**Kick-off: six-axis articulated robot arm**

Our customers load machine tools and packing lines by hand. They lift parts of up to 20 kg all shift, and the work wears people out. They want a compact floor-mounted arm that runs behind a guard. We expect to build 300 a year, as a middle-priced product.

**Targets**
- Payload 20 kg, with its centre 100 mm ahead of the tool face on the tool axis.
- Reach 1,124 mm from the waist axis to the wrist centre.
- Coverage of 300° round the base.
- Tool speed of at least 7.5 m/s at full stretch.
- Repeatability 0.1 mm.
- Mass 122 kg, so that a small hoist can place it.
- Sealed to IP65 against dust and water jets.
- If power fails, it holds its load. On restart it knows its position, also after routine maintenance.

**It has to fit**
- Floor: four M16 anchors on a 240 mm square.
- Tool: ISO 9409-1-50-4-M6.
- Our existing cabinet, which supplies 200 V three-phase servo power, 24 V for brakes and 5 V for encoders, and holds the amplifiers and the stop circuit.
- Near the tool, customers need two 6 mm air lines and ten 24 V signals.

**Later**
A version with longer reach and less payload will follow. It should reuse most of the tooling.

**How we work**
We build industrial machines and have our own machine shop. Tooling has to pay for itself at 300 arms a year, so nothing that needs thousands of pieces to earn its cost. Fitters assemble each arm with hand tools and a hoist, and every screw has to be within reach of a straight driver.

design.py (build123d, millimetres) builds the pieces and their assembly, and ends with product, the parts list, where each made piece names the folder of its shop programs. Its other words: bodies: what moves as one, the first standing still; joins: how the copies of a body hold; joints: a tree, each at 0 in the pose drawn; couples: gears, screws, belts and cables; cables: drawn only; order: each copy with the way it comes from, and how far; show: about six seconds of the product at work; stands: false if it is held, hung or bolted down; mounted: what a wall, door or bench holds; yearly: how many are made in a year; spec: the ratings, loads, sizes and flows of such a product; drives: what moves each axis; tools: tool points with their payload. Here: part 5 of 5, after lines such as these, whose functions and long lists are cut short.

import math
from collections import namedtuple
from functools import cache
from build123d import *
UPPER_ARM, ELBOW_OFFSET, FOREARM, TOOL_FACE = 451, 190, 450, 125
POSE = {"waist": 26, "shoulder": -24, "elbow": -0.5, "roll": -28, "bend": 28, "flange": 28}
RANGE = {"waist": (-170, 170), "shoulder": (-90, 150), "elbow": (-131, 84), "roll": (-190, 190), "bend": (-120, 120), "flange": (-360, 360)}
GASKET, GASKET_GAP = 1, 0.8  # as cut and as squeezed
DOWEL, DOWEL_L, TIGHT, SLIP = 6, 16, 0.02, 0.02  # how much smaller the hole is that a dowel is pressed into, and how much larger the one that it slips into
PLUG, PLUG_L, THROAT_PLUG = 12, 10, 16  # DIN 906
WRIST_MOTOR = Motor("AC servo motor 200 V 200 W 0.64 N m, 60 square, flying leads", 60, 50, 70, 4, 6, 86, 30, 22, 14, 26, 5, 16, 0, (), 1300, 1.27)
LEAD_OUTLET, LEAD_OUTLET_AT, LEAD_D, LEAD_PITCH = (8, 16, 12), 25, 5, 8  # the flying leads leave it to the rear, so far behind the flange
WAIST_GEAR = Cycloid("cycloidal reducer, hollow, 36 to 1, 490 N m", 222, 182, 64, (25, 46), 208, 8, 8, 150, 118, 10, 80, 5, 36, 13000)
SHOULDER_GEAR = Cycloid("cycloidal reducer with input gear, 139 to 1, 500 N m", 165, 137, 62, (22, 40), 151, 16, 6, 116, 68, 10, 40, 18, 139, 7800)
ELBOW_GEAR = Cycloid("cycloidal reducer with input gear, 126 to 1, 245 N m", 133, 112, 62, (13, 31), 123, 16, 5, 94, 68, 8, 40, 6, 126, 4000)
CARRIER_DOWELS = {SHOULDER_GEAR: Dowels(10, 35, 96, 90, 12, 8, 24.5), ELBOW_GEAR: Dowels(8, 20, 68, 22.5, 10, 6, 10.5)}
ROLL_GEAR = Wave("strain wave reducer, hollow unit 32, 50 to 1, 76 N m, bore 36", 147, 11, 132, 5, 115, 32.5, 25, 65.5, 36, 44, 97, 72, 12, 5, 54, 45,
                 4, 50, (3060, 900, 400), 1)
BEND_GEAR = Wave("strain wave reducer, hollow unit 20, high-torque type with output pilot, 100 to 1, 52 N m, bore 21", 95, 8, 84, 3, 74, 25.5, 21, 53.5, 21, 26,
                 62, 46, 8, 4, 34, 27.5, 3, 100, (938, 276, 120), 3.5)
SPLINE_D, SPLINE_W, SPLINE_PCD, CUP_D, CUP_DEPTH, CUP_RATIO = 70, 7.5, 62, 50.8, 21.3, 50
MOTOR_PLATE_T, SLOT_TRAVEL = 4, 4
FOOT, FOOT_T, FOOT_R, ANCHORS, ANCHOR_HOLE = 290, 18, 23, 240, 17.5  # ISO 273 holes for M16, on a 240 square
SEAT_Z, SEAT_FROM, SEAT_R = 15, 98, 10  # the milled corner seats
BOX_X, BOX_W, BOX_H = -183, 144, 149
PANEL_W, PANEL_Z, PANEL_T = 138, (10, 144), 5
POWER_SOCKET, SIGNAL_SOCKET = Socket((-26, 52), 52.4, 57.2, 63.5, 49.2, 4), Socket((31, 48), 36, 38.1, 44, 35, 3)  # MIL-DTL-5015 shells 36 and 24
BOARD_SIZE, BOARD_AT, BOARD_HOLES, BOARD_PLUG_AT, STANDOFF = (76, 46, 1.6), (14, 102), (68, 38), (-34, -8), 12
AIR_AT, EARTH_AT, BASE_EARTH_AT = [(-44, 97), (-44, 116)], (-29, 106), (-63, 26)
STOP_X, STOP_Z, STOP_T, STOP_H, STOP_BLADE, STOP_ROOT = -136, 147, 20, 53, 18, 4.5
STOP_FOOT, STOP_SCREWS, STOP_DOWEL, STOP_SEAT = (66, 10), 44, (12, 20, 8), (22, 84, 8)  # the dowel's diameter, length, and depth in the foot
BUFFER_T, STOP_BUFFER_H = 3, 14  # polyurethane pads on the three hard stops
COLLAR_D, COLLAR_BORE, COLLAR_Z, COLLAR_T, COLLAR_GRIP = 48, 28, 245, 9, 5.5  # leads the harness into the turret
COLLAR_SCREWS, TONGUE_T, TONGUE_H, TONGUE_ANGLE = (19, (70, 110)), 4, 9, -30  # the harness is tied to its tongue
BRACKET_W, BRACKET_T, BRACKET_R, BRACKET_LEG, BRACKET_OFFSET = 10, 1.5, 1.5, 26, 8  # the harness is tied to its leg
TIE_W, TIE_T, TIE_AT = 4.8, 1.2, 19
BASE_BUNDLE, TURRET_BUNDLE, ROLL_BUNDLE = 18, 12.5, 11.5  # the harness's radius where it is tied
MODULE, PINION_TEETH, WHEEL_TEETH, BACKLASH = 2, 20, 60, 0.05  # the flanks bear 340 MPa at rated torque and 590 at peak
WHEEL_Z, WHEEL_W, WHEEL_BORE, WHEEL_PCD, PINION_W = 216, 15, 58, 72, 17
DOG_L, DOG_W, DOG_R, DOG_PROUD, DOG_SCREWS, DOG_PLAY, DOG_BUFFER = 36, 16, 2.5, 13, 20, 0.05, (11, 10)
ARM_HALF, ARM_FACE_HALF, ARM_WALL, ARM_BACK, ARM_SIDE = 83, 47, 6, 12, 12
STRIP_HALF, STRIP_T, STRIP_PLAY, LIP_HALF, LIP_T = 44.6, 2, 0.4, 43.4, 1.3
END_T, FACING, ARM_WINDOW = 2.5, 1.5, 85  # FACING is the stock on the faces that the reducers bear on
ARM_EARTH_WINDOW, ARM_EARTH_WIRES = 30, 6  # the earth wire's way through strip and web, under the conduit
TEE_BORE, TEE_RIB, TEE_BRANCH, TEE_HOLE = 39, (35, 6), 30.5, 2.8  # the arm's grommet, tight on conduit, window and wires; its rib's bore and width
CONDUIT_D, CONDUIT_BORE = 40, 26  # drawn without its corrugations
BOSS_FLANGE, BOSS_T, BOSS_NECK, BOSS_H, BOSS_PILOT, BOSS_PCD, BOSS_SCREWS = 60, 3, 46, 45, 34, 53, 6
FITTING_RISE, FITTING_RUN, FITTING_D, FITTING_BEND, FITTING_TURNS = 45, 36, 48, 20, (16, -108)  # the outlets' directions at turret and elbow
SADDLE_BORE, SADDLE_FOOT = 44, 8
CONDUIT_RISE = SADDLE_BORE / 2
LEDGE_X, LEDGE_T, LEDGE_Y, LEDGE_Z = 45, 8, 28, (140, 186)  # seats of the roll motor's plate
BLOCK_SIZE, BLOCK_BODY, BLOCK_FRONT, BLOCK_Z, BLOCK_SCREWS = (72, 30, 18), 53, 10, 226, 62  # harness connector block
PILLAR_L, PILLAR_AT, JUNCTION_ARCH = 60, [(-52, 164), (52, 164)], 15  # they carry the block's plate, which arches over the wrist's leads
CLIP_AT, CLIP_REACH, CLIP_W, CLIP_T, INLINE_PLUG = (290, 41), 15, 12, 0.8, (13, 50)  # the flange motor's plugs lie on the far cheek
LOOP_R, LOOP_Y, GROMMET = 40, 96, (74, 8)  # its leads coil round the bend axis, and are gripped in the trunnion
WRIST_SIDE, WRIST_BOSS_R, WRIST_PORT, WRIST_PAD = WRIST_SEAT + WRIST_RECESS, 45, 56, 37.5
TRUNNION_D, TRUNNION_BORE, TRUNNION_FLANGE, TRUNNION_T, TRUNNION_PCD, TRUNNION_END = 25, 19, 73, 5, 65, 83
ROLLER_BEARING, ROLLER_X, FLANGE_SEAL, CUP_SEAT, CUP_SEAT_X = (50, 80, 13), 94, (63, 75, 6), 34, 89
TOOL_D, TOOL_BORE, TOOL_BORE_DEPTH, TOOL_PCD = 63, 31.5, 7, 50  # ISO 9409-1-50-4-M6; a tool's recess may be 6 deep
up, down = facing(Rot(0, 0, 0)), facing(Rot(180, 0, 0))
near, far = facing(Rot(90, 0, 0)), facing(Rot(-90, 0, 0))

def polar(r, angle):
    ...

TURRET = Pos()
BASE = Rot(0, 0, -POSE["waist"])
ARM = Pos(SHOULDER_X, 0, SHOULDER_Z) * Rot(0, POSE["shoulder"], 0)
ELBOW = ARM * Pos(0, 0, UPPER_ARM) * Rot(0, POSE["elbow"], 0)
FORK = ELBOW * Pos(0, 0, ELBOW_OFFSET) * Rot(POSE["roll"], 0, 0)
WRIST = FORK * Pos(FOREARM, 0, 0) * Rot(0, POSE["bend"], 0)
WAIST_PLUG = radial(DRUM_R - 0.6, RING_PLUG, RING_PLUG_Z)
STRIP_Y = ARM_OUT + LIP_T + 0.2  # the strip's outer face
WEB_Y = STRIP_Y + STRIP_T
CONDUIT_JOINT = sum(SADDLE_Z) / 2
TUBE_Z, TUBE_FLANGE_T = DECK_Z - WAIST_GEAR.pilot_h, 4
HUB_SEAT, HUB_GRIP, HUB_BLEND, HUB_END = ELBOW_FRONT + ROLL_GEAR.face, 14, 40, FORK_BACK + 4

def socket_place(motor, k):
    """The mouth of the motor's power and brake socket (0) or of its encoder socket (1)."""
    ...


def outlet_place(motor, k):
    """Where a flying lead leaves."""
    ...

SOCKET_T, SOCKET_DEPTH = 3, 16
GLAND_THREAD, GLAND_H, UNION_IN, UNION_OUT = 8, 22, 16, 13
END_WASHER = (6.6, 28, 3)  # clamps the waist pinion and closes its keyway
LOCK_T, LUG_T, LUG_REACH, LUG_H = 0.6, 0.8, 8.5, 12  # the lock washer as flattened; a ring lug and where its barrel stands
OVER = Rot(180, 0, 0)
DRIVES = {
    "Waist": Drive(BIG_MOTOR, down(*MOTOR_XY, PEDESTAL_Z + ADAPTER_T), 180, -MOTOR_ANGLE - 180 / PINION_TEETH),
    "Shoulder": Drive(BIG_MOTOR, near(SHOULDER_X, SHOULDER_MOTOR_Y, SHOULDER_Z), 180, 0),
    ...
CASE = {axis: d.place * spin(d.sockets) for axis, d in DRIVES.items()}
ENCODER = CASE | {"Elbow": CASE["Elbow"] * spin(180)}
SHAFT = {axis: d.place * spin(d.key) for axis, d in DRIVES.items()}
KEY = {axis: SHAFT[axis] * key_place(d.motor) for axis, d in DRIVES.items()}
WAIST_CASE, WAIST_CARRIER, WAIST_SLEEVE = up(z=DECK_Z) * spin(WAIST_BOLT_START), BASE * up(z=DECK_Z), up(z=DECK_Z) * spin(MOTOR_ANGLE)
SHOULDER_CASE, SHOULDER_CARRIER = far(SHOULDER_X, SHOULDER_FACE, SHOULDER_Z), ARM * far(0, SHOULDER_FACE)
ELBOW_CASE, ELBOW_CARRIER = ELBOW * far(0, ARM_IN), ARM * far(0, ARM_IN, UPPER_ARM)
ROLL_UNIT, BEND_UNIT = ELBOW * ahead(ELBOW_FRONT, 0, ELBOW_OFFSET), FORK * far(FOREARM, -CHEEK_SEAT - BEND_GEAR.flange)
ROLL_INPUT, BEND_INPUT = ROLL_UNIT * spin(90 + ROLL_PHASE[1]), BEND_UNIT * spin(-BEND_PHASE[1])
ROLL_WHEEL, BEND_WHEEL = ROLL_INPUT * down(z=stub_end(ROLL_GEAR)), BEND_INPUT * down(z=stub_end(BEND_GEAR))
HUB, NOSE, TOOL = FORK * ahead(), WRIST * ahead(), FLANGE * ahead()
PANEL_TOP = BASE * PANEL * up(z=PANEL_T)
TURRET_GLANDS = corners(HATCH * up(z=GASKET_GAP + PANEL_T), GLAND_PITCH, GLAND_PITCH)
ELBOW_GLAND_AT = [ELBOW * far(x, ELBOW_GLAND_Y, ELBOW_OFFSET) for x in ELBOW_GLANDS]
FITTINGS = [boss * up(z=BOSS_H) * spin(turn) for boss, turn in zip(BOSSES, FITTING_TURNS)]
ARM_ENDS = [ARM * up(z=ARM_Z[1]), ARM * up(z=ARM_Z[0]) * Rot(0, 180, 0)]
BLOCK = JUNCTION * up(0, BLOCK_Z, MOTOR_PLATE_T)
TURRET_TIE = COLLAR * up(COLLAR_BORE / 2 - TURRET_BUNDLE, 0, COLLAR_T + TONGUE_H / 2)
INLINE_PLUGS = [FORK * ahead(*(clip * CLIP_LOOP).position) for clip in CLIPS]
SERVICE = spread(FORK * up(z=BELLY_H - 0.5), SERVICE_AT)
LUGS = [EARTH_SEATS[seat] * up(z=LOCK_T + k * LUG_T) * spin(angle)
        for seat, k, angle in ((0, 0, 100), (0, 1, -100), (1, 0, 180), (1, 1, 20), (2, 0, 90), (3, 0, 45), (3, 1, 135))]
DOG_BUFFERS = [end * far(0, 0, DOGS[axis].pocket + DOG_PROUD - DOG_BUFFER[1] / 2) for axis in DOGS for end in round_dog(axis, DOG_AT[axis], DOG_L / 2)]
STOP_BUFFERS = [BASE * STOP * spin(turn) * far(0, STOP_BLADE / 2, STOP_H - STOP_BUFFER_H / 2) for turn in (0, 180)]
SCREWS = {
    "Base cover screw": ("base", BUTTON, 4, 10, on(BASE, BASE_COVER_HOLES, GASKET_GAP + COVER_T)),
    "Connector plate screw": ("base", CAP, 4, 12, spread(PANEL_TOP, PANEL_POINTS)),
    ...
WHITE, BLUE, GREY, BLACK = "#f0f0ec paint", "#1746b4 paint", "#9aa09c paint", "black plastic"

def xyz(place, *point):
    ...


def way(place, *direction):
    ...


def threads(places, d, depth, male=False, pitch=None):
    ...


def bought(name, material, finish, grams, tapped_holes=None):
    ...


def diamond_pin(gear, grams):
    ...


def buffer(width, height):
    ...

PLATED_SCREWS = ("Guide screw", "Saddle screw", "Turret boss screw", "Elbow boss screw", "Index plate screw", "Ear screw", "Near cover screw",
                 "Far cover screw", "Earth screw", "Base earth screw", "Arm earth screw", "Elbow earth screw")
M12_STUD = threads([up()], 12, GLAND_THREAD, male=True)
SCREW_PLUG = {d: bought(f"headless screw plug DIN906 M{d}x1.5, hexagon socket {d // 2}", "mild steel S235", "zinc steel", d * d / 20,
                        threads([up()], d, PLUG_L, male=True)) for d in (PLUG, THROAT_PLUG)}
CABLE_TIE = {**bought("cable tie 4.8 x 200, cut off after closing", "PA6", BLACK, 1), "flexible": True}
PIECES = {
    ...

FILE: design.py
    "Conduit saddle": bought(f"conduit saddle {SADDLE_BORE}", "PA6", BLACK, 16),
    "Power socket": bought("circular flange socket, size 36, 8 pins of 46 A and 31 of 13 A, 250 V, keyed, IP67", "aluminium", "grey steel", 230),
    "Signal socket": bought("circular flange socket, size 24, 61 pins, 5 A, keyed, IP67", "aluminium", "grey steel", 110),
    "Tool socket": bought("circular panel socket M12, 12 pins, 30 V 1.5 A, keyed, IP67", "brass", "nickel", 18, M12_STUD),
    "Air union": bought("push-in bulkhead union, 6 mm tube, M12 x 1.5, 10 bar", "brass", "nickel", 17, M12_STUD),
    "Gland": {"bought": "GLAND M12", "finish": BLACK},
    "Connector block": bought("keyed through-wall connector block for the harness, 24 ways of 250 V 16 A and 48 of 50 V 3 A", "PA6", BLACK, 70),
    "Junction pillar": bought(f"steel hexagon pillar M5 x {PILLAR_L} + {LEDGE_T}", "mild steel S235", "zinc steel", 26,
                              threads([up()], 5, LEDGE_T, male=True) + threads([up(z=PILLAR_L)], 5, 10)),
    # The power plug's key is set to position A and the encoder plug's to B, so that neither mates with the other's half
    "Wrist plug": bought("in-line circular plug with its coupling, 8 pins, 250 V 6 A, settable key, latching", "PA6", BLACK, 14),
    "Plug clip": bought(f"P-clip {INLINE_PLUG[0]} x {CLIP_W}, M4", "stainless steel 304", "stainless steel", 5),
    "Trunnion grommet": bought(f"slit clamping grommet {TRUNNION_BORE} x {GROMMET[1]} for two {LEAD_D} mm cables, nbr", "rubber NBR", "black rubber", 2.5),
    "Window cap": bought(f"sealing end cap {ARM_WINDOW} x {ARM_WALL}, nbr on steel", "rubber NBR", "black rubber", 38),
    "Waist buffer": buffer(STOP_T, STOP_BUFFER_H), "Dog buffer": buffer(*DOG_BUFFER),
    "Standoff": bought(f"brass board pillar M3 x {STANDOFF} + {PANEL_T}", "brass", "brass", 2.5,
                       threads([up()], 3, PANEL_T, male=True) + threads([up(z=STANDOFF)], 3, 6)),
    "Grease plug": SCREW_PLUG[PLUG], "Belt plug": SCREW_PLUG[PLUG], "Throat plug": SCREW_PLUG[THROAT_PLUG] | {"finish": GREY},
    **{f"{name} cable tie": CABLE_TIE for name in ("Waist", "Turret", "Elbow", "Forearm")},
    "Pinion washer": bought("shaft end washer M6, {1} x {2}, hardened".format(*END_WASHER), "steel C45", "blackened steel", 13.7),
    "Anchor bolt": bought("M16 socket head anchor screw", "alloy steel", "blackened steel", 65, threads([up()], 16, SEAT_Z, male=True, pitch=2)),
    "Earth lock washer": bought("toothed lock washer DIN 6798 A 5.3", "spring steel", "zinc steel", 0.3),
    "Earth lug": bought("crimp ring lug M5, angled 90 degrees, for 2.5 mm2", "copper", "tin", 1.2),
    "Earth washer": {"bought": "ISO7089 M5"}, "Earth nut": {"bought": "ISO4032 M5"}, "Dowel": {"bought": f"ISO2338 {DOWEL}x{DOWEL_L}"},
    "Stop dowel": {"bought": "ISO2338 {}x{}".format(*STOP_DOWEL)}, "Shoulder dowel": {"bought": "ISO2338 {}x{}".format(*CARRIER_DOWELS[SHOULDER_GEAR])},
    "Elbow dowel": {"bought": "ISO2338 {}x{}".format(*CARRIER_DOWELS[ELBOW_GEAR])},
    "Shoulder diamond pin": diamond_pin(SHOULDER_GEAR, 13), "Elbow diamond pin": diamond_pin(ELBOW_GEAR, 5),
    **{name: {"bought": f"{kind} M{d}x{length}", **({"finish": "zinc steel"} if name in PLATED_SCREWS else {})} for name, (_, kind, d, length, _) in SCREWS.items()},
}
PAIRS = ("Arm end plate", "Conduit guide", "Conduit saddle", "Fork gasket", "Fork cover", "Index plate", "Waist buffer",
         "Window cap", "Junction pillar", "Wrist plug", "Plug clip", "Grease plug")
COUNTS = {name: len(row[-1]) for name, row in SCREWS.items()} | dict.fromkeys(("Standoff", "Throat plug", "Dog buffer"), 4) | dict.fromkeys(PAIRS, 2)


def copies(*names):
    """A name with its number is one copy; without, it is all of them."""
    return [copy for name in names for copy in ([name] if name[-1].isdigit() else [f"{name}-{k + 1}" for k in range(COUNTS.get(name, 1))])]


def motor_case(axis):
    return [f"{axis} motor {part}" for part in ("stator", "brake", "encoder")]


def motor_shaft(axis):
    return [f"{axis} motor rotor", f"{axis} key"]


ARM_PINS = ("Shoulder dowel", "Shoulder diamond pin", "Elbow dowel", "Elbow diamond pin")
LINKS = {
    "base": ["Base", "Base gasket", "Base cover", "Connector gasket", "Connector plate", "Socket gasket", "Power socket", "Signal socket", "Air union-1",
             "Air union-2", "Standoff", "Battery board",
             "Earth washer", "Earth lock washer-1", "Earth lock washer-2", *[f"Earth lug-{k}" for k in (1, 2, 3, 4)], "Earth nut", "Waist stop", "Waist tube",
             "Harness bracket-1", "Waist cable tie", "Rim seal", "Waist reducer carrier", "Anchor bolt", "Power socket gasket", "Stop dowel", "Waist buffer"],
    "turret": ["Turret", "Waist ring", "Ring seal", "Dowel-1", "Dowel-2", "Waist reducer case", "Tube seal", "Waist motor adapter", "Input seal-1",
               "Input seal-2", *motor_case("Waist"), *motor_case("Shoulder"),
               "Gland gasket", "Gland plate", "Gland-1", "Gland-2", "Gland-3", "Gland-4", "Conduit boss-1", "Cable bush-1", "Conduit elbow-1", "Shoulder reducer case",
               "Waist case seal", "Shoulder case seal", "Grease plug", "Harness collar", "Turret cable tie"],
    "arm": ["Upper arm", "Shoulder plate", "Shoulder reducer carrier", "Elbow reducer carrier", "Shoulder bolt ring", "Elbow bolt ring", "Arm strip",
            "Arm end plate", "Conduit guide", "Conduit saddle", *ARM_PINS, "Shoulder dog", "Elbow dog", "Dog buffer", "Window cap",
            "Arm grommet", "Earth lock washer-4", "Earth lug-6", "Earth lug-7"],
    "elbow": ["Elbow housing", "Elbow reducer case", "Input seal-3", *motor_case("Elbow"), *motor_case("Roll"), "Roll motor plate", "Roll belt", "Roll reducer housing",
              "Elbow gasket", "Elbow cover", "Connector block", "Gland-5", "Gland-6", "Conduit boss-2", "Cable bush-2", "Conduit elbow-2", "Elbow case seal",
              "Belt plug", "Junction pillar", "Junction plate", "Harness bracket-3", "Elbow cable tie", "Earth lock washer-3", "Earth lug-5"],
    "forearm": ["Fork", "Forearm hub", "Forearm tube", "Harness bracket-2", "Forearm cable tie", "Dowel-3", "Roll reducer output", "Throat plug", "Tool socket",
                "Air union-3", "Air union-4", "Fork gasket", "Fork cover",
                "Bend reducer housing", *motor_case("Bend"), "Bend motor plate", "Bend belt", "Bearing carrier", "Trunnion seal",
                "Trunnion bearing outer ring", "Bearing retainer", "Wrist plug", "Plug clip"],
    "wrist": ["Wrist body", "Bend reducer output", "Wrist trunnion", "Trunnion bearing inner ring", "Index plate", "Flange housing", "Seal cap", "Flange seal",
              "Flange bearing outer ring", "Trunnion grommet", "Circular spline", "Flange motor adapter", *motor_case("Flange")],
    "flange": ["Tool flange", "Clamp ring", "Flexspline", "Flange bearing inner ring"],
    "centre gear": ["Centre gear", "Waist reducer sleeve"],
    "waist rotor": [*motor_shaft("Waist"), "Waist pinion", "Pinion washer"],
    "shoulder rotor": [*motor_shaft("Shoulder"), "Shoulder input gear"],
    "elbow rotor": [*motor_shaft("Elbow"), "Elbow input gear"],
    "roll input": ["Roll reducer input", "Roll pulley"],
    "roll rotor": [*motor_shaft("Roll"), "Motor pulley-1"],
    "bend input": ["Bend reducer input", "Bend pulley"],
    "bend rotor": [*motor_shaft("Bend"), "Motor pulley-2"],
    "flange rotor": [*motor_shaft("Flange"), "Wave generator"],
}
BODIES = {body: copies(*names, *[name for name, row in SCREWS.items() if row[0] == body]) for body, names in LINKS.items()}


# Lip seals, caps and the trunnion's grommet are sold oversize, and are drawn as fitted
PRESSED = {
    "Waist ring": ["Dowel-1", "Dowel-2"], "Upper arm": [*ARM_PINS, "Window cap", "Arm grommet"], "Forearm hub": ["Dowel-3"],
    "Wrist trunnion": ["Trunnion bearing inner ring", "Trunnion grommet"],
    "Base": ["Rim seal", "Stop dowel"], "Turret": ["Tube seal", "Input seal-2"], "Waist motor adapter": ["Input seal-1"], "Elbow housing": ["Input seal-3"],
    "Bearing carrier": ["Trunnion seal"], "Seal cap": ["Flange seal"],
}
# Where two screwed faces close a housing without a gasket or an O-ring, they get liquid gasket. It is not drawn
JOINS = [[copy, *copies(seat), "press"] for seat, names in PRESSED.items() for copy in copies(*names)]
TIED = {"Waist": "Harness bracket-1", "Turret": "Harness collar-1", "Elbow": "Harness bracket-3", "Forearm": "Harness bracket-2"}
JOINS += [[f"{name} cable tie-1", holder, "tie"] for name, holder in TIED.items()]
JOINS += [[pad, *copies(stop), "glue"] for pad, stop in zip(copies("Waist buffer", "Dog buffer"), 2 * ["Waist stop"] + 2 * ["Shoulder dog"] + 2 * ["Elbow dog"])]
JOINS += [[plug, clip, "clamp"] for plug, clip in zip(copies("Wrist plug"), copies("Plug clip"))]


def hinge(name, carrier, body, place):
    limits = {"range": [end - POSE[name] for end in RANGE[name]]} if name in RANGE else {}
    return {"name": name, "type": "hinge", "on": carrier, "moves": body, "at": xyz(place), "axis": way(place), **limits}


# The ranges are the controller's, which also keeps wrist and tool off base and floor. Waist, shoulder and elbow have buffered stops just beyond them.
JOINTS = [
    hinge("waist", "base", "turret", WAIST_CASE), hinge("shoulder", "turret", "arm", SHOULDER_CASE), hinge("elbow", "arm", "elbow", ELBOW_CASE),
    hinge("roll", "elbow", "forearm", ROLL_UNIT), hinge("bend", "forearm", "wrist", WRIST * far()), hinge("flange", "wrist", "flange", NOSE * up(z=ROLLER_X)),
    hinge("centre gear", "turret", "centre gear", up(z=WHEEL_Z)), hinge("waist rotor", "turret", "waist rotor", SHAFT["Waist"] * OVER),
    hinge("shoulder rotor", "turret", "shoulder rotor", SHAFT["Shoulder"] * OVER), hinge("elbow rotor", "elbow", "elbow rotor", SHAFT["Elbow"] * OVER),
    hinge("roll input", "elbow", "roll input", ROLL_INPUT), hinge("roll rotor", "elbow", "roll rotor", SHAFT["Roll"]),
    hinge("bend input", "forearm", "bend input", BEND_INPUT), hinge("bend rotor", "forearm", "bend rotor", SHAFT["Bend"] * OVER),
    hinge("flange rotor", "wrist", "flange rotor", SHAFT["Flange"]),
]


def reducer(follows, joint, ratio, *between):
    return {"follows": follows, "drive": joint, "ratio": ratio, "between": copies(*between), "unit": True}


# Rated and peak N m at the joint, and degrees a second: the motor through its gearing at 65 to 80%, or the reducer's rating if that is less.
RATINGS = {"Waist": (380, 1150, 250), "Shoulder": (500, 1250, 190), "Elbow": (240, 612, 250), "Roll": (65, 195, 390), "Bend": (52, 107, 300), "Flange": (24, 56, 600)}


def drive(axis, rated, peak, speed):
    return {"joint": axis.lower(), "by": copies(f"{axis} motor stator", f"{axis} motor rotor"), "rated": rated, "peak": peak, "speed": speed, "brake": True}


# Order of assembly
def first(*names):
    return {"put": copies(*names)}


def put(place, travel, *names):
    """The pieces come in against the place's z."""
    return {"put": [copy for name in names for copy in ([name] if name[0] == "@" else copies(name))], "from": way(place), "travel": travel}


def screw_in(name, travel=0):
    *_, length, places = SCREWS[name]
    return put(places[0], max(travel, length + 10), name)


def group(name, *steps):
    return {"group": name, "steps": list(steps)}


def keyed_motor(axis):
    return [first(*motor_case(axis), f"{axis} motor rotor"), put(KEY[axis], 70, f"{axis} key")]


def belt_drive(axis, pulley):
    return group(f"{axis} drive", *keyed_motor(axis), put(SHAFT[axis], 40, f"{axis} motor plate"), screw_in(f"{axis} motor screw", 140),
                 put(SHAFT[axis], 40, pulley), screw_in(f"{axis} set screw", 60))


def geared_motor(axis):
    return group(f"{axis} drive", *keyed_motor(axis), put(SHAFT[axis], 70, f"{axis} input gear"), screw_in(f"{axis} input screw", 80))


def laid_on(name, how):
    return {"put": copies(name), "in_place": how}


def cycloid_unit(axis, *more):
    return first(f"{axis} reducer case", f"{axis} reducer carrier", *more), laid_on(f"{axis} case seal", "opened")


def buffered(name, pads, places):
    return group(name, first(name), *[put(place, 10, pad) for pad, place in zip(pads, places)])


def wave_unit(axis, wheel):
    return group(f"{axis} reducer", first(*[f"{axis} reducer {part}" for part in ("housing", "output", "input")]), put(wheel, 20, f"{axis} pulley"),
                 screw_in(f"{axis} pulley screw"))


UP, DOWN, NEAR, FAR = up(), down(), near(), far()
FORWARD, REARWARD, LEFT, RIGHT = HUB, HUB * OVER, FORK * far(), FORK * near()
# The belts are endless: each goes in on its motor's pulley and is slipped over the flangeless one with the motor slid inward. A spring scale draws the motor
ORDER = [
    group("waist reducer", *cycloid_unit("Waist", "Waist reducer sleeve"), put(UP, 30, "Centre gear"), screw_in("Centre gear screw")),
    group("ring", first("Waist ring"), put(UP, 10, "Ring seal"), put(UP, 20, "Dowel-1", "Dowel-2"), put(WAIST_PLUG, 20, "Grease plug-1")),
    group("turret", first("Turret"), put(DOWN, 40, "Harness collar"), screw_in("Collar screw", 30), put(DOWN, 20, "Tube seal"), put(DOWN, 50, "@ring"),
          put(DOWN, 70, "@waist reducer"), screw_in("Waist case screw", 130), put(FAR, 20, "Grease plug-2")),
    buffered("Waist stop", copies("Waist buffer"), STOP_BUFFERS),
    first("Base"), put(UP, 20, "Rim seal"), screw_in("Waist drain plug"), put(UP, 60, "Stop dowel"), put(UP, 80, "@Waist stop"), screw_in("Waist stop screw", 70),
    put(UP, 100, "@turret"), screw_in("Waist carrier screw", 170),
    put(DOWN, 260, "Waist tube"), put(DOWN, 150, "Harness bracket-1"), screw_in("Waist tube screw", 150),
    group("adapter", first("Waist motor adapter"), put(UP, 20, "Input seal-1")),
    group("Waist drive", *keyed_motor("Waist"), put(DOWN, 70, "@adapter"), put(DOWN, 70, "Waist pinion"), put(DOWN, 20, "Pinion washer"),
          screw_in("Waist pinion screw")),
    put(UP, 320, "@Waist drive"), screw_in("Waist motor screw", 260),
    group("shoulder reducer", *cycloid_unit("Shoulder")), put(NEAR, 150, "@shoulder reducer"), screw_in("Shoulder case screw", 120), put(FAR, 60, "Input seal-2"),
    geared_motor("Shoulder"), put(FAR, 160, "@Shoulder drive"), screw_in("Shoulder motor screw", 200),
    buffered("Shoulder dog", copies("Dog buffer")[:2], DOG_BUFFERS[:2]), buffered("Elbow dog", copies("Dog buffer")[2:], DOG_BUFFERS[2:]),
    group("arm", first("Upper arm"), put(FAR, 30, *ARM_PINS), put(FAR, 40, "Shoulder plate"),
          put(NEAR, 100, "Shoulder bolt ring", "Elbow bolt ring"), screw_in("Shoulder ring screw", 110), screw_in("Elbow ring screw", 100),
          put(FAR, 30, "@Shoulder dog"), screw_in("Shoulder dog screw"), put(FAR, 30, "@Elbow dog"), screw_in("Elbow dog screw"), screw_in("Arm drain plug"),
          *[put(NEAR, 90, name) for name in ("Earth lock washer-4", "Earth lug-6", "Earth lug-7")], screw_in("Arm earth screw", 100),
          screw_in("Transport screw")),
    put(NEAR, 120, "@arm"), screw_in("Shoulder carrier screw", 130),
    group("elbow reducer", *cycloid_unit("Elbow")), geared_motor("Elbow"), wave_unit("Roll", ROLL_WHEEL), belt_drive("Roll", "Motor pulley-1"),
    group("elbow", first("Elbow housing"), put(NEAR, 100, "@elbow reducer"), screw_in("Elbow case screw", 70), put(FAR, 90, "Input seal-3"),
          put(FAR, 130, "@Elbow drive"), screw_in("Elbow motor screw", 180), put(FORWARD, 70, "@Roll reducer"), screw_in("Roll reducer screw", 50),
          put(REARWARD, 130, "@Roll drive"), screw_in("Roll plate screw", 160), laid_on("Roll belt", "wound"),
          put(FAR, 30, "Gland-5", "Gland-6", "Belt plug"), screw_in("Elbow grease plug", 160)),
    put(FAR, 350, "@elbow"), screw_in("Elbow carrier screw", 130), put(NEAR, 20, "Window cap"),
    put(ARM, 700, "Arm strip"), put(ARM_ENDS[0], 20, "Arm end plate-1"), screw_in("Top plate screw"), put(ARM_ENDS[1], 20, "Arm end plate-2"),
    screw_in("Bottom plate screw"), put(NEAR, 20, "Arm grommet"),
    put(FORWARD, 40, "Forearm hub"), screw_in("Hub screw", 60), put(FORWARD, 140, "Forearm tube"), put(FORWARD, 20, "Harness bracket-2"),
    screw_in("Forearm tube screw", 40), put(FORWARD, 20, "Dowel-3"), put(FORWARD, 50, "Fork"),
    screw_in("Fork bolt", 360), put(FORWARD, 180, "Throat plug"),
    put(FORK, 40, "Tool socket", "Air union-3", "Air union-4"),
    group("wrist body", first("Wrist body"), put(RIGHT, 20, "Index plate"), screw_in("Index plate screw"), screw_in("Ear screw")),
    put(FORWARD, 170, "@wrist body"), wave_unit("Bend", BEND_WHEEL), put(RIGHT, 60, "@Bend reducer"), screw_in("Bend reducer screw", 60),
    screw_in("Wrist body screw", 150),
    group("Flange drive", *keyed_motor("Flange"), put(NOSE, 40, "Wave generator"), screw_in("Wave generator set screw", 50)),
    group("seal cap", first("Seal cap"), put(NOSE * OVER, 20, "Flange seal")),
    group("flange unit", first("Flange housing"), put(NOSE, 30, "Clamp ring"), put(NOSE, 30, "Flange bearing outer ring", "Flange bearing inner ring"),
          put(NOSE, 20, "@seal cap"), screw_in("Seal cap screw"),
          put(NOSE, 50, "Tool flange"), screw_in("Clamp ring screw", 60), put(NOSE * OVER, 50, "Flexspline"), screw_in("Flexspline screw", 60),
          put(NOSE * OVER, 30, "Circular spline"),
          put(NOSE * OVER, 20, "Flange motor adapter"), screw_in("Spline screw", 50), put(NOSE * OVER, 40, "@Flange drive"), screw_in("Flange motor screw", 130)),
    # the flange motor's leads are drawn out through the wrist's open port; trunnion, carrier and bearing go on over them
    put(NOSE, 170, "@flange unit"), screw_in("Flange housing screw", 70), put(LEFT, 50, "Wrist trunnion"), screw_in("Trunnion screw", 50),
    group("bearing carrier", first("Bearing carrier"), put(LEFT, 30, "Trunnion seal")), put(LEFT, 40, "@bearing carrier"),
    put(LEFT, 20, "Trunnion bearing outer ring", "Trunnion bearing inner ring"), screw_in("Bearing carrier screw", 40),
    put(LEFT, 20, "Bearing retainer"), screw_in("Retainer screw"), put(LEFT, 20, "Trunnion grommet"),
    belt_drive("Bend", "Motor pulley-2"), put(RIGHT, 160, "@Bend drive"), screw_in("Bend plate screw", 40), laid_on("Bend belt", "wound"),
    *[step for k in (1, 2) for step in (group(f"wrist plug {k}", first(f"Plug clip-{k}"), put(FORWARD, 50, f"Wrist plug-{k}")), put(LEFT, 20, f"@wrist plug {k}"))],
    screw_in("Clip screw"),
    laid_on("Forearm cable tie", "tied"), put(RIGHT, 40, "Fork gasket-1"), put(RIGHT, 40, "Fork cover-1"), screw_in("Near cover screw", 50),
    put(LEFT, 20, "Fork gasket-2"), put(LEFT, 20, "Fork cover-2"), screw_in("Far cover screw", 50),
    put(REARWARD, 100, "Earth lock washer-3"), put(REARWARD, 100, "Earth lug-5"), screw_in("Elbow earth screw", 100),
    group("junction", first("Junction plate"), put(REARWARD, 30, "Connector block", "Harness bracket-3"), screw_in("Connector block screw", 30),
          screw_in("Elbow bracket screw", 30)),
    put(REARWARD, 100, "Junction pillar"), put(REARWARD, 60, "@junction"), screw_in("Junction plate screw", 30), laid_on("Elbow cable tie", "tied"),
    put(REARWARD, 80, "Elbow gasket"), put(REARWARD, 80, "Elbow cover"), screw_in("Elbow cover screw", 90), laid_on("Turret cable tie", "tied"),
    put(NEAR, 120, "Conduit boss-1", "Conduit boss-2"), screw_in("Turret boss screw", 120), screw_in("Elbow boss screw", 120),
    put(NEAR, 120, "Cable bush-1", "Cable bush-2"), put(NEAR, 80, "Conduit elbow-1", "Conduit elbow-2"),
    put(NEAR, 20, "Conduit guide", "Conduit saddle"), screw_in("Guide screw", 60), screw_in("Saddle screw", 60), screw_in("Small web screw", 150),
    screw_in("Large web screw", 150),
    put(FAR, 130, "Gland gasket"), put(FAR, 130, "Gland plate"), screw_in("Gland plate screw", 130), put(FAR, 130, "Gland-1", "Gland-2", "Gland-3", "Gland-4"),
    group("connector plate", first("Connector plate"), put(PANEL_TOP, 10, "Socket gasket", "Power socket gasket"),
          put(PANEL_TOP, 30, "Power socket", "Signal socket", "Air union-1", "Air union-2"), screw_in("Power socket screw", 30), screw_in("Socket screw", 30),
          put(PANEL_TOP, 20, "Earth washer"), screw_in("Earth screw"),
          *[put(PANEL_TOP * OVER, 30, name) for name in ("Earth lock washer-1", "Earth lug-1", "Earth lug-2", "Earth nut")],
          put(PANEL_TOP * OVER, 20, "Standoff"), put(PANEL_TOP * OVER, 20, "Battery board"), screw_in("Board screw")),
    put(PANEL_TOP, 20, "Connector gasket"), put(PANEL_TOP, 50, "@connector plate"), screw_in("Connector plate screw", 30),
    *[put(DOWN, 150, name) for name in ("Earth lock washer-2", "Earth lug-3", "Earth lug-4")], screw_in("Base earth screw", 150),
    laid_on("Waist cable tie", "tied"), put(DOWN, 20, "Base gasket"), put(DOWN, 20, "Base cover"), screw_in("Base cover screw"), put(UP, 40, "Anchor bolt"),
]


# The harness. A leg of a cable is its body, a frame, and its points in that frame, some with a direction.
def cable(d, finish, *legs):
    return {"d": d, "finish": finish, "through": [[body, xyz(frame, *p[:3]), *([way(frame, *Vector(*p[3:]).normalized())] if p[3:] else [])]
            for body, frame, *points in legs for p in points]}


CONDUIT_Y = STRIP_Y - CONDUIT_RISE
# The lower length bows out: 374 from its swivel elbow to the guide. The way round the arm's tail, in bends of radius 60, takes 360 at most, at +58 degrees
LOWER_RUN = [(-39, -55, -6, 0.82, 0.03, 0.57), (0, 0, 135, 0, 0, 1)]
UPPER_RUN = [(0, 0, 295, 0, 0, 1), (-10, 0, 380), (-19, 0, 470), (-10, 0, 560)]


def lower_length(across=0, out=0, end=CONDUIT_JOINT):
    """From the turret's fitting to the saddles, so far off the conduit's centre line."""
    return [("turret", FITTINGS[0], (FITTING_BEND + 4, across, FITTING_RISE + out, 1, 0, 0), (FITTING_RUN + 6, across, FITTING_RISE + out, 1, 0, 0)),
            ("arm", ARM * Pos(-across, CONDUIT_Y - out), *LOWER_RUN, (0, 0, end, 0, 0, 1))]


def upper_length(across=0, out=0):
    return [("arm", ARM * Pos(-across, CONDUIT_Y - out), *UPPER_RUN),
            ("elbow", FITTINGS[1], (FITTING_RUN + 6, -across, FITTING_RISE + out, -1, 0, 0), (FITTING_BEND + 4, -across, FITTING_RISE + out, -1, 0, 0))]


def in_waist_tube(slot):
    """From the tie under the tube to the one in the turret; slot is its place in the bundle there."""
    loose, top = Vector(*slot) * (BASE_BUNDLE / TURRET_BUNDLE), Pos(TURRET_TIE.position) * Pos(*slot)
    return [("base", Pos(loose), (0, 0, TUBE_Z - TUBE_FLANGE_T - BRACKET_LEG, 0, 0, 1)),
            ("turret", top, (0, 0, -COLLAR_T - TONGUE_H / 2, 0, 0, 1), (0, 0, TIE_W / 2, 0, 0, 1))]


def through_waist(start, slot):
    """From a point behind the connector plate up the waist tube."""
    y, z = start[1:]
    return [("base", BASE, (*start, 1, 0, 0), (-75, 0.6 * y, min(z, 70))), *in_waist_tube(slot)]


def out_of_turret(across, out):
    return "turret", FITTINGS[0], (-out, across, -BOSS_H - 7, 0, 0, 1), (-out, across, 4, 0, 0, 1)


def into_elbow(across, out):
    return "elbow", FITTINGS[1], (-out, -across, 4, 0, 0, -1), (-out, -across, -BOSS_H - 20, 0, 0, -1)


def up_the_arm(across, out):
    """From inside the turret, through the conduit, into the elbow."""
    return [out_of_turret(across, out), *lower_length(across, out), *upper_length(across, out), into_elbow(across, out)]

def through_arm_grommet(side, sense):
    return "arm", ARM * Pos(side * ARM_EARTH_WIRES / 2, WEB_Y, CONDUIT_JOINT), *[(0, y, 0, 0, sense, 0) for y in (TEE_RIB[0] / 2 - CONDUIT_RISE - STRIP_T, ARM_WALL + 2)[::sense]]


def from_socket(k, dy, dz):
    y, z = (POWER_SOCKET, SIGNAL_SOCKET)[k].at
    return BOX_X - 2 * GASKET_GAP - PANEL_T + SOCKET_DEPTH, dy - y, z + dz


def through_gland(body, place, inside):
    return body, place, (0, 0, -inside, 0, 0, 1), (0, 0, GLAND_H + 1, 0, 0, 1)


def into_motor(body, axis, k):
    return body, (CASE, ENCODER)[k][axis] * socket_place(DRIVES[axis].motor, k), (0, 0, -2, 0, 0, -1)


def into_block(y):
    return "elbow", BLOCK, (-y, 0, -BLOCK_FRONT, 0, 0, 1)


def from_block(y, z):
    return "elbow", BLOCK, (-y, z - BLOCK_Z, BLOCK_SIZE[2], 0, 0, 1)


def through_roll(angle, r=8.5):
    """From the tie on the junction plate to the one in the fork."""
    y, z = polar(r, angle)
    start = LEDGE_X - PILLAR_L - MOTOR_PLATE_T - TIE_AT - TIE_W / 2
    return [("elbow", FORK, (start, y, z, 1, 0, 0)), ("forearm", FORK, (HUB_END + TUBE_FLANGE_T + TIE_AT + TIE_W / 2, y, z, 1, 0, 0))]


def into_service(place):
    return "forearm", place, (0, 0, -UNION_IN, 0, 0, 1)


def at_lug(k, sense):
    return (4 * ["base"] + ["elbow", "arm", "arm"])[k], LUGS[k], (LUG_REACH, 0, LUG_H - 4, 0, 0, sense)


def at_wrist_plug(k, end):
    return "forearm", INLINE_PLUGS[k], (0, 0, end * (INLINE_PLUG[1] / 2 - 2), 0, 0, 1)


def to_wrist_plug(k):
    return [("forearm", FORK, (228, 46, (1 - 2 * k) * 18)), at_wrist_plug(k, -1)]


def flying_lead(k):
    """From its plug in an open coil under the far cover, which winds and unwinds with the bend, and through the trunnion's grommet to the motor."""
    z = (0.5 - k) * LEAD_PITCH
    r = LOOP_R - 0.75 * z
    return [at_wrist_plug(k, 1), ("forearm", FORK, (FOREARM, LOOP_Y, -r, 1, 0, 0), (FOREARM + r, LOOP_Y, 0, 0, 0, 1)),
            ("wrist", WRIST, (0, LOOP_Y, r + 2, -1, 0, 0), (-r, LOOP_Y, 20, 0, 0, -1), (-16, LOOP_Y + 1, z, 1, 0, 0), (0, sum(GROMMET), z, 0, -1, 0),
             (0, WRIST_SIDE, z, 0, -1, 0)), ("wrist", CASE["Flange"] * outlet_place(WRIST_MOTOR, 1 - k), (0, 0, -2, 0, 0, -1))]


POWER, SIGNAL, AIR, EARTH_WIRE = "black rubber", "#3c3c3c plastic", "#2a7fd0 plastic", "#6fae2a plastic"
BOARD_PLUG = (BOX_X + STANDOFF + 8, BOARD_PLUG_AT[0] - BOARD_AT[0], BOARD_AT[1] + BOARD_PLUG_AT[1])
# Supply, all from the cabinet, which holds the breakers and fuses, and whose two-channel stop circuit cuts the amplifiers and lets the brakes close:
# - 200 V three-phase from six amplifiers, by the power socket. Waist and shoulder take 9 A, 27 A at peak, on its 46 A pins, each by a lead of its own
#   (4 x 1 mm2 and 2 x 0.25 mm2, FEP). The elbow takes 4 A and 12 A, roll and bend 2.6 A and 8 A each, the flange 1.5 A and 4.5 A: on its 13 A pins,
#   by the power trunk to the connector block's 16 A ways, and on by their leads; the flange's ends at a 6 A plug on the far cheek.
# - 24 V from the cabinet's six brake outputs, 0.9 A at most each: twelve more of the 13 A pins, and the thin pair in each motor's power lead.
# - 5 V, 0.1 A each, and serial data for the six encoders, by the signal socket: own leads to waist and shoulder, the signal trunk to the connector block.
#   A pair in each of these leads takes the motor's thermal protector to its amplifier's input.
# - 3.6 V, 0.2 mA from a cell on the battery board, by its diode and a fuse, to the signal socket's pins, and so to the encoders' turn counters.
# - 24 V, 1.5 A and ten signals for the tool, by the signal trunk to the tool socket. Two air lines, 6 bar.
# - Earth from the power socket to the stud on the connector plate, on to base, upper arm and elbow housing; by a core of each power lead
#   to its motor, and so to the link that it is screwed to. The cores of a lead are drawn as one cable
CABLES = [
    cable(CONDUIT_D, BLACK, *lower_length(end=CONDUIT_JOINT - TEE_RIB[1] / 2)),
    cable(CONDUIT_D, BLACK, ("arm", ARM, (0, CONDUIT_Y, CONDUIT_JOINT + TEE_RIB[1] / 2, 0, 0, 1)), *upper_length()),
    # trunks, which are loose bundles of single cores, and air lines
    cable(11, POWER, *through_waist(from_socket(0, 0, -9), (6.5, -2.5)), *up_the_arm(6.5, 0), into_block(-8)),
    cable(10, SIGNAL, *through_waist(from_socket(1, 0, -7), (-4, -6.3)), *up_the_arm(-6.5, 0), ("elbow", ELBOW, (32, -12, 222)), into_block(10)),
    cable(6, AIR, *through_waist((BOX_X + 10, -AIR_AT[0][0], AIR_AT[0][1]), (-2.5, 2)), *up_the_arm(0, 8),
          ("elbow", ELBOW, (18, -36, 196), (-17, -36, 174), (-58, -36, 182), (-68, -18, 194)), *through_roll(150), into_service(SERVICE[2])),
    cable(6, AIR, *through_waist((BOX_X + 10, -AIR_AT[1][0], AIR_AT[1][1]), (6, 6.5)), *up_the_arm(0, -8),
          ("elbow", ELBOW, (16, -28, 186), (-17, -28, 167), (-56, -30, 166), (-68, -18, 182)), *through_roll(210), into_service(SERVICE[0])),
    # waist and shoulder motors
    cable(6.5, POWER, *through_waist(from_socket(0, 9, 7), (0, 8.5)), ("turret", TURRET, (-20, -8, 312)), through_gland("turret", TURRET_GLANDS[3], 16),
          ("turret", TURRET, (-55, 97, 324), (-72, 88, 349)), into_motor("turret", "Waist", 0)),
    cable(5, POWER, *through_waist(from_socket(1, 7, 7), (3, -9.7)), ("turret", TURRET, (0, -24, 306), (-40, -24, 320)), through_gland("turret", TURRET_GLANDS[2], 20),
          ("turret", TURRET, (-74, 84, 362), (-60, 78, 404), (-52, 74, 426)), into_motor("turret", "Waist", 1)),
    cable(6.5, POWER, *through_waist(from_socket(0, -9, 7), (-9, 1)), ("turret", TURRET, (-26, -10, 288)), through_gland("turret", TURRET_GLANDS[0], 16),
          ("turret", TURRET, (-38, 125, 310), (30, 172, 370)), into_motor("turret", "Shoulder", 0)),
    cable(5, POWER, *through_waist(from_socket(1, -7, 7), (-6, 6.5)), ("turret", TURRET, (-20, 4, 279), (-48, -10, 286)), through_gland("turret", TURRET_GLANDS[1], 20),
          ("turret", TURRET, (-52, 140, 305), (25, 235, 365)), into_motor("turret", "Shoulder", 1)),
    # elbow and roll motors
    cable(6.5, POWER, from_block(22, 218), ("elbow", ELBOW, (-62, 28, 196, 0, 0.2, -1), (-36, 32, 174, 1, 0, 0), (-12, 36, 175)),
          through_gland("elbow", ELBOW_GLAND_AT[0], 16), ("elbow", ELBOW, (-23, 138, 159), (-60, 106, 40), (-52, 100, -38), (-9, 100, -57, 1, 0, 0))),
    cable(5, POWER, from_block(22, 228), ("elbow", ELBOW, (-70, 25, 196, 0, 0, -1), (-36, 24, 166, 1, 0, 0), (6, 28, 172)),
          through_gland("elbow", ELBOW_GLAND_AT[1], 18), ("elbow", ELBOW, (15, 134, 159), (0, 116, 86), (0, 152, 57, 0, 1, 0))),
    cable(5, POWER, from_block(14, 228), ("elbow", ELBOW, (-74, 16, 198, 0, 0, -1), (-40, 10, 172, 1, 0, 0), (-10, 4, 173, 1, -0.2, 0)), into_motor("elbow", "Roll", 0)),
    cable(5, SIGNAL, from_block(-14, 228), ("elbow", ELBOW, (-80, -10, 196, 0, 0, -1), (-48, -6, 168, 1, 0, 0), (-20, -2, 168, 1, 0, 0)), into_motor("elbow", "Roll", 1)),
    # bend and flange motors, tool signals
    *[cable(LEAD_D, finish, from_block(y, z), ("elbow", ELBOW, (-x, y, (z + ELBOW_OFFSET) / 2 - drop, 0, 0, -1)), *through_roll(*slot), *end)
      for finish, y, z, x, drop, slot, end in (
        (POWER, -7, 230, 66, 4, (270,), [into_motor("forearm", "Bend", 0)]), (SIGNAL, 0, 224, 58, 0, (0, 0), [into_motor("forearm", "Bend", 1)]),
        (POWER, 8, 220, 56, 0, (30,), to_wrist_plug(0)), (SIGNAL, 7, 230, 66, 4, (330,), to_wrist_plug(1)), (SIGNAL, 2, 233, 55, -4, (90,), [into_service(SERVICE[1])]))],
    cable(LEAD_D, POWER, *flying_lead(0)), cable(LEAD_D, SIGNAL, *flying_lead(1)),
    # battery and earth
    *[cable(1.6, colour, ("base", BASE * Pos(0, dy), (*BOARD_PLUG, 1, 0, 0), (BOX_X + 38, -45, 68), (*from_socket(1, -12, 0), -1, 0, 0)))
      for dy, colour in ((1.25, "#c0281e plastic"), (-1.25, BLACK))],
    cable(3, EARTH_WIRE, ("base", BASE, (*from_socket(0, 0, 16), 1, 0, 0), (BOX_X + 34, 30, 90)), at_lug(0, -1)),
    cable(3, EARTH_WIRE, at_lug(1, 1), ("base", BASE, (-92, 27, 98)), at_lug(2, -1)),
    cable(3, EARTH_WIRE, at_lug(3, 1), ("base", BASE, (-32, 12, 90)), *in_waist_tube((2, 3)), out_of_turret(-6.5, -8), *lower_length(-6.5, -8, CONDUIT_JOINT - 13),
          through_arm_grommet(1, 1), at_lug(5, -1)),
    cable(3, EARTH_WIRE, at_lug(6, 1), through_arm_grommet(-1, -1), ("arm", ARM, (-6.5, CONDUIT_Y + 8, CONDUIT_JOINT + 13, 0, 0, 1)), *upper_length(6.5, -8),
          into_elbow(6.5, -8), ("elbow", ELBOW, (36, -20, 234), (28, 24, 224), (16, 44, 200)), at_lug(4, -1)),
]

product = {
    "name": "Six-axis industrial robot, 20 kg payload, 1124 mm reach",
    "yearly": 300,
    "pieces": PIECES,
    "bodies": BODIES,
    "joins": JOINS,
    "joints": JOINTS,
    "couples": [
        reducer("centre gear", "waist", -WAIST_GEAR.ratio, "Waist reducer sleeve", "Waist reducer carrier"),
        {"follows": "waist rotor", "drive": "centre gear", "ratio": -WHEEL_TEETH / PINION_TEETH, "between": copies("Waist pinion", "Centre gear")},
        reducer("shoulder rotor", "shoulder", SHOULDER_GEAR.ratio, "Shoulder input gear", "Shoulder reducer carrier"),
        reducer("elbow rotor", "elbow", -ELBOW_GEAR.ratio, "Elbow input gear", "Elbow reducer carrier"),
        reducer("roll input", "roll", -ROLL_GEAR.ratio, "Roll reducer input", "Roll reducer output"),
        {"follows": "roll rotor", "drive": "roll input", "between": copies("Motor pulley-1", "Roll pulley"), "belt": "Roll belt-1"},
        reducer("bend input", "bend", -BEND_GEAR.ratio, "Bend reducer input", "Bend reducer output"),
        {"follows": "bend rotor", "drive": "bend input", "between": copies("Motor pulley-2", "Bend pulley"), "belt": "Bend belt-1"},
        reducer("flange rotor", "flange", -CUP_RATIO, "Wave generator", "Flexspline"),
    ],
    "drives": [drive(axis, *rating) for axis, rating in RATINGS.items()],
    "tools": [{"on": "Tool flange-1", "at": xyz(TOOL, 0, 0, TOOL_FACE), "payload_kg": 20}],
    "cables": CABLES,
    "order": ORDER,
    "show": [{"move": dict(zip(POSE, angles)), "seconds": seconds} for seconds, *angles in (
        (1.3, -85, 35, 25, 28, 27, -60), (0.6, -85, 52, 28, 28, 7, -60), (0.6, -85, 30, 10, 28, 47, -60),
        (1.7, 90, 48, -55, -62, -85, 130), (0.7, 90, 70, -38, -62, -60, 130), (1.4, 0, 0, 0, 0, 0, 0))],
    "stands": False,
    "mounted": copies("Base", "Anchor bolt"),  # the floor holds it by four M16 anchors, of which one is drawn
    "spec": {"grams": 122000, "volts": 200, "ip": 65, "mates": [["Base-1", f"holes {ANCHORS}"], ["Tool flange-1", f"PCD {TOOL_PCD}"]]},
}
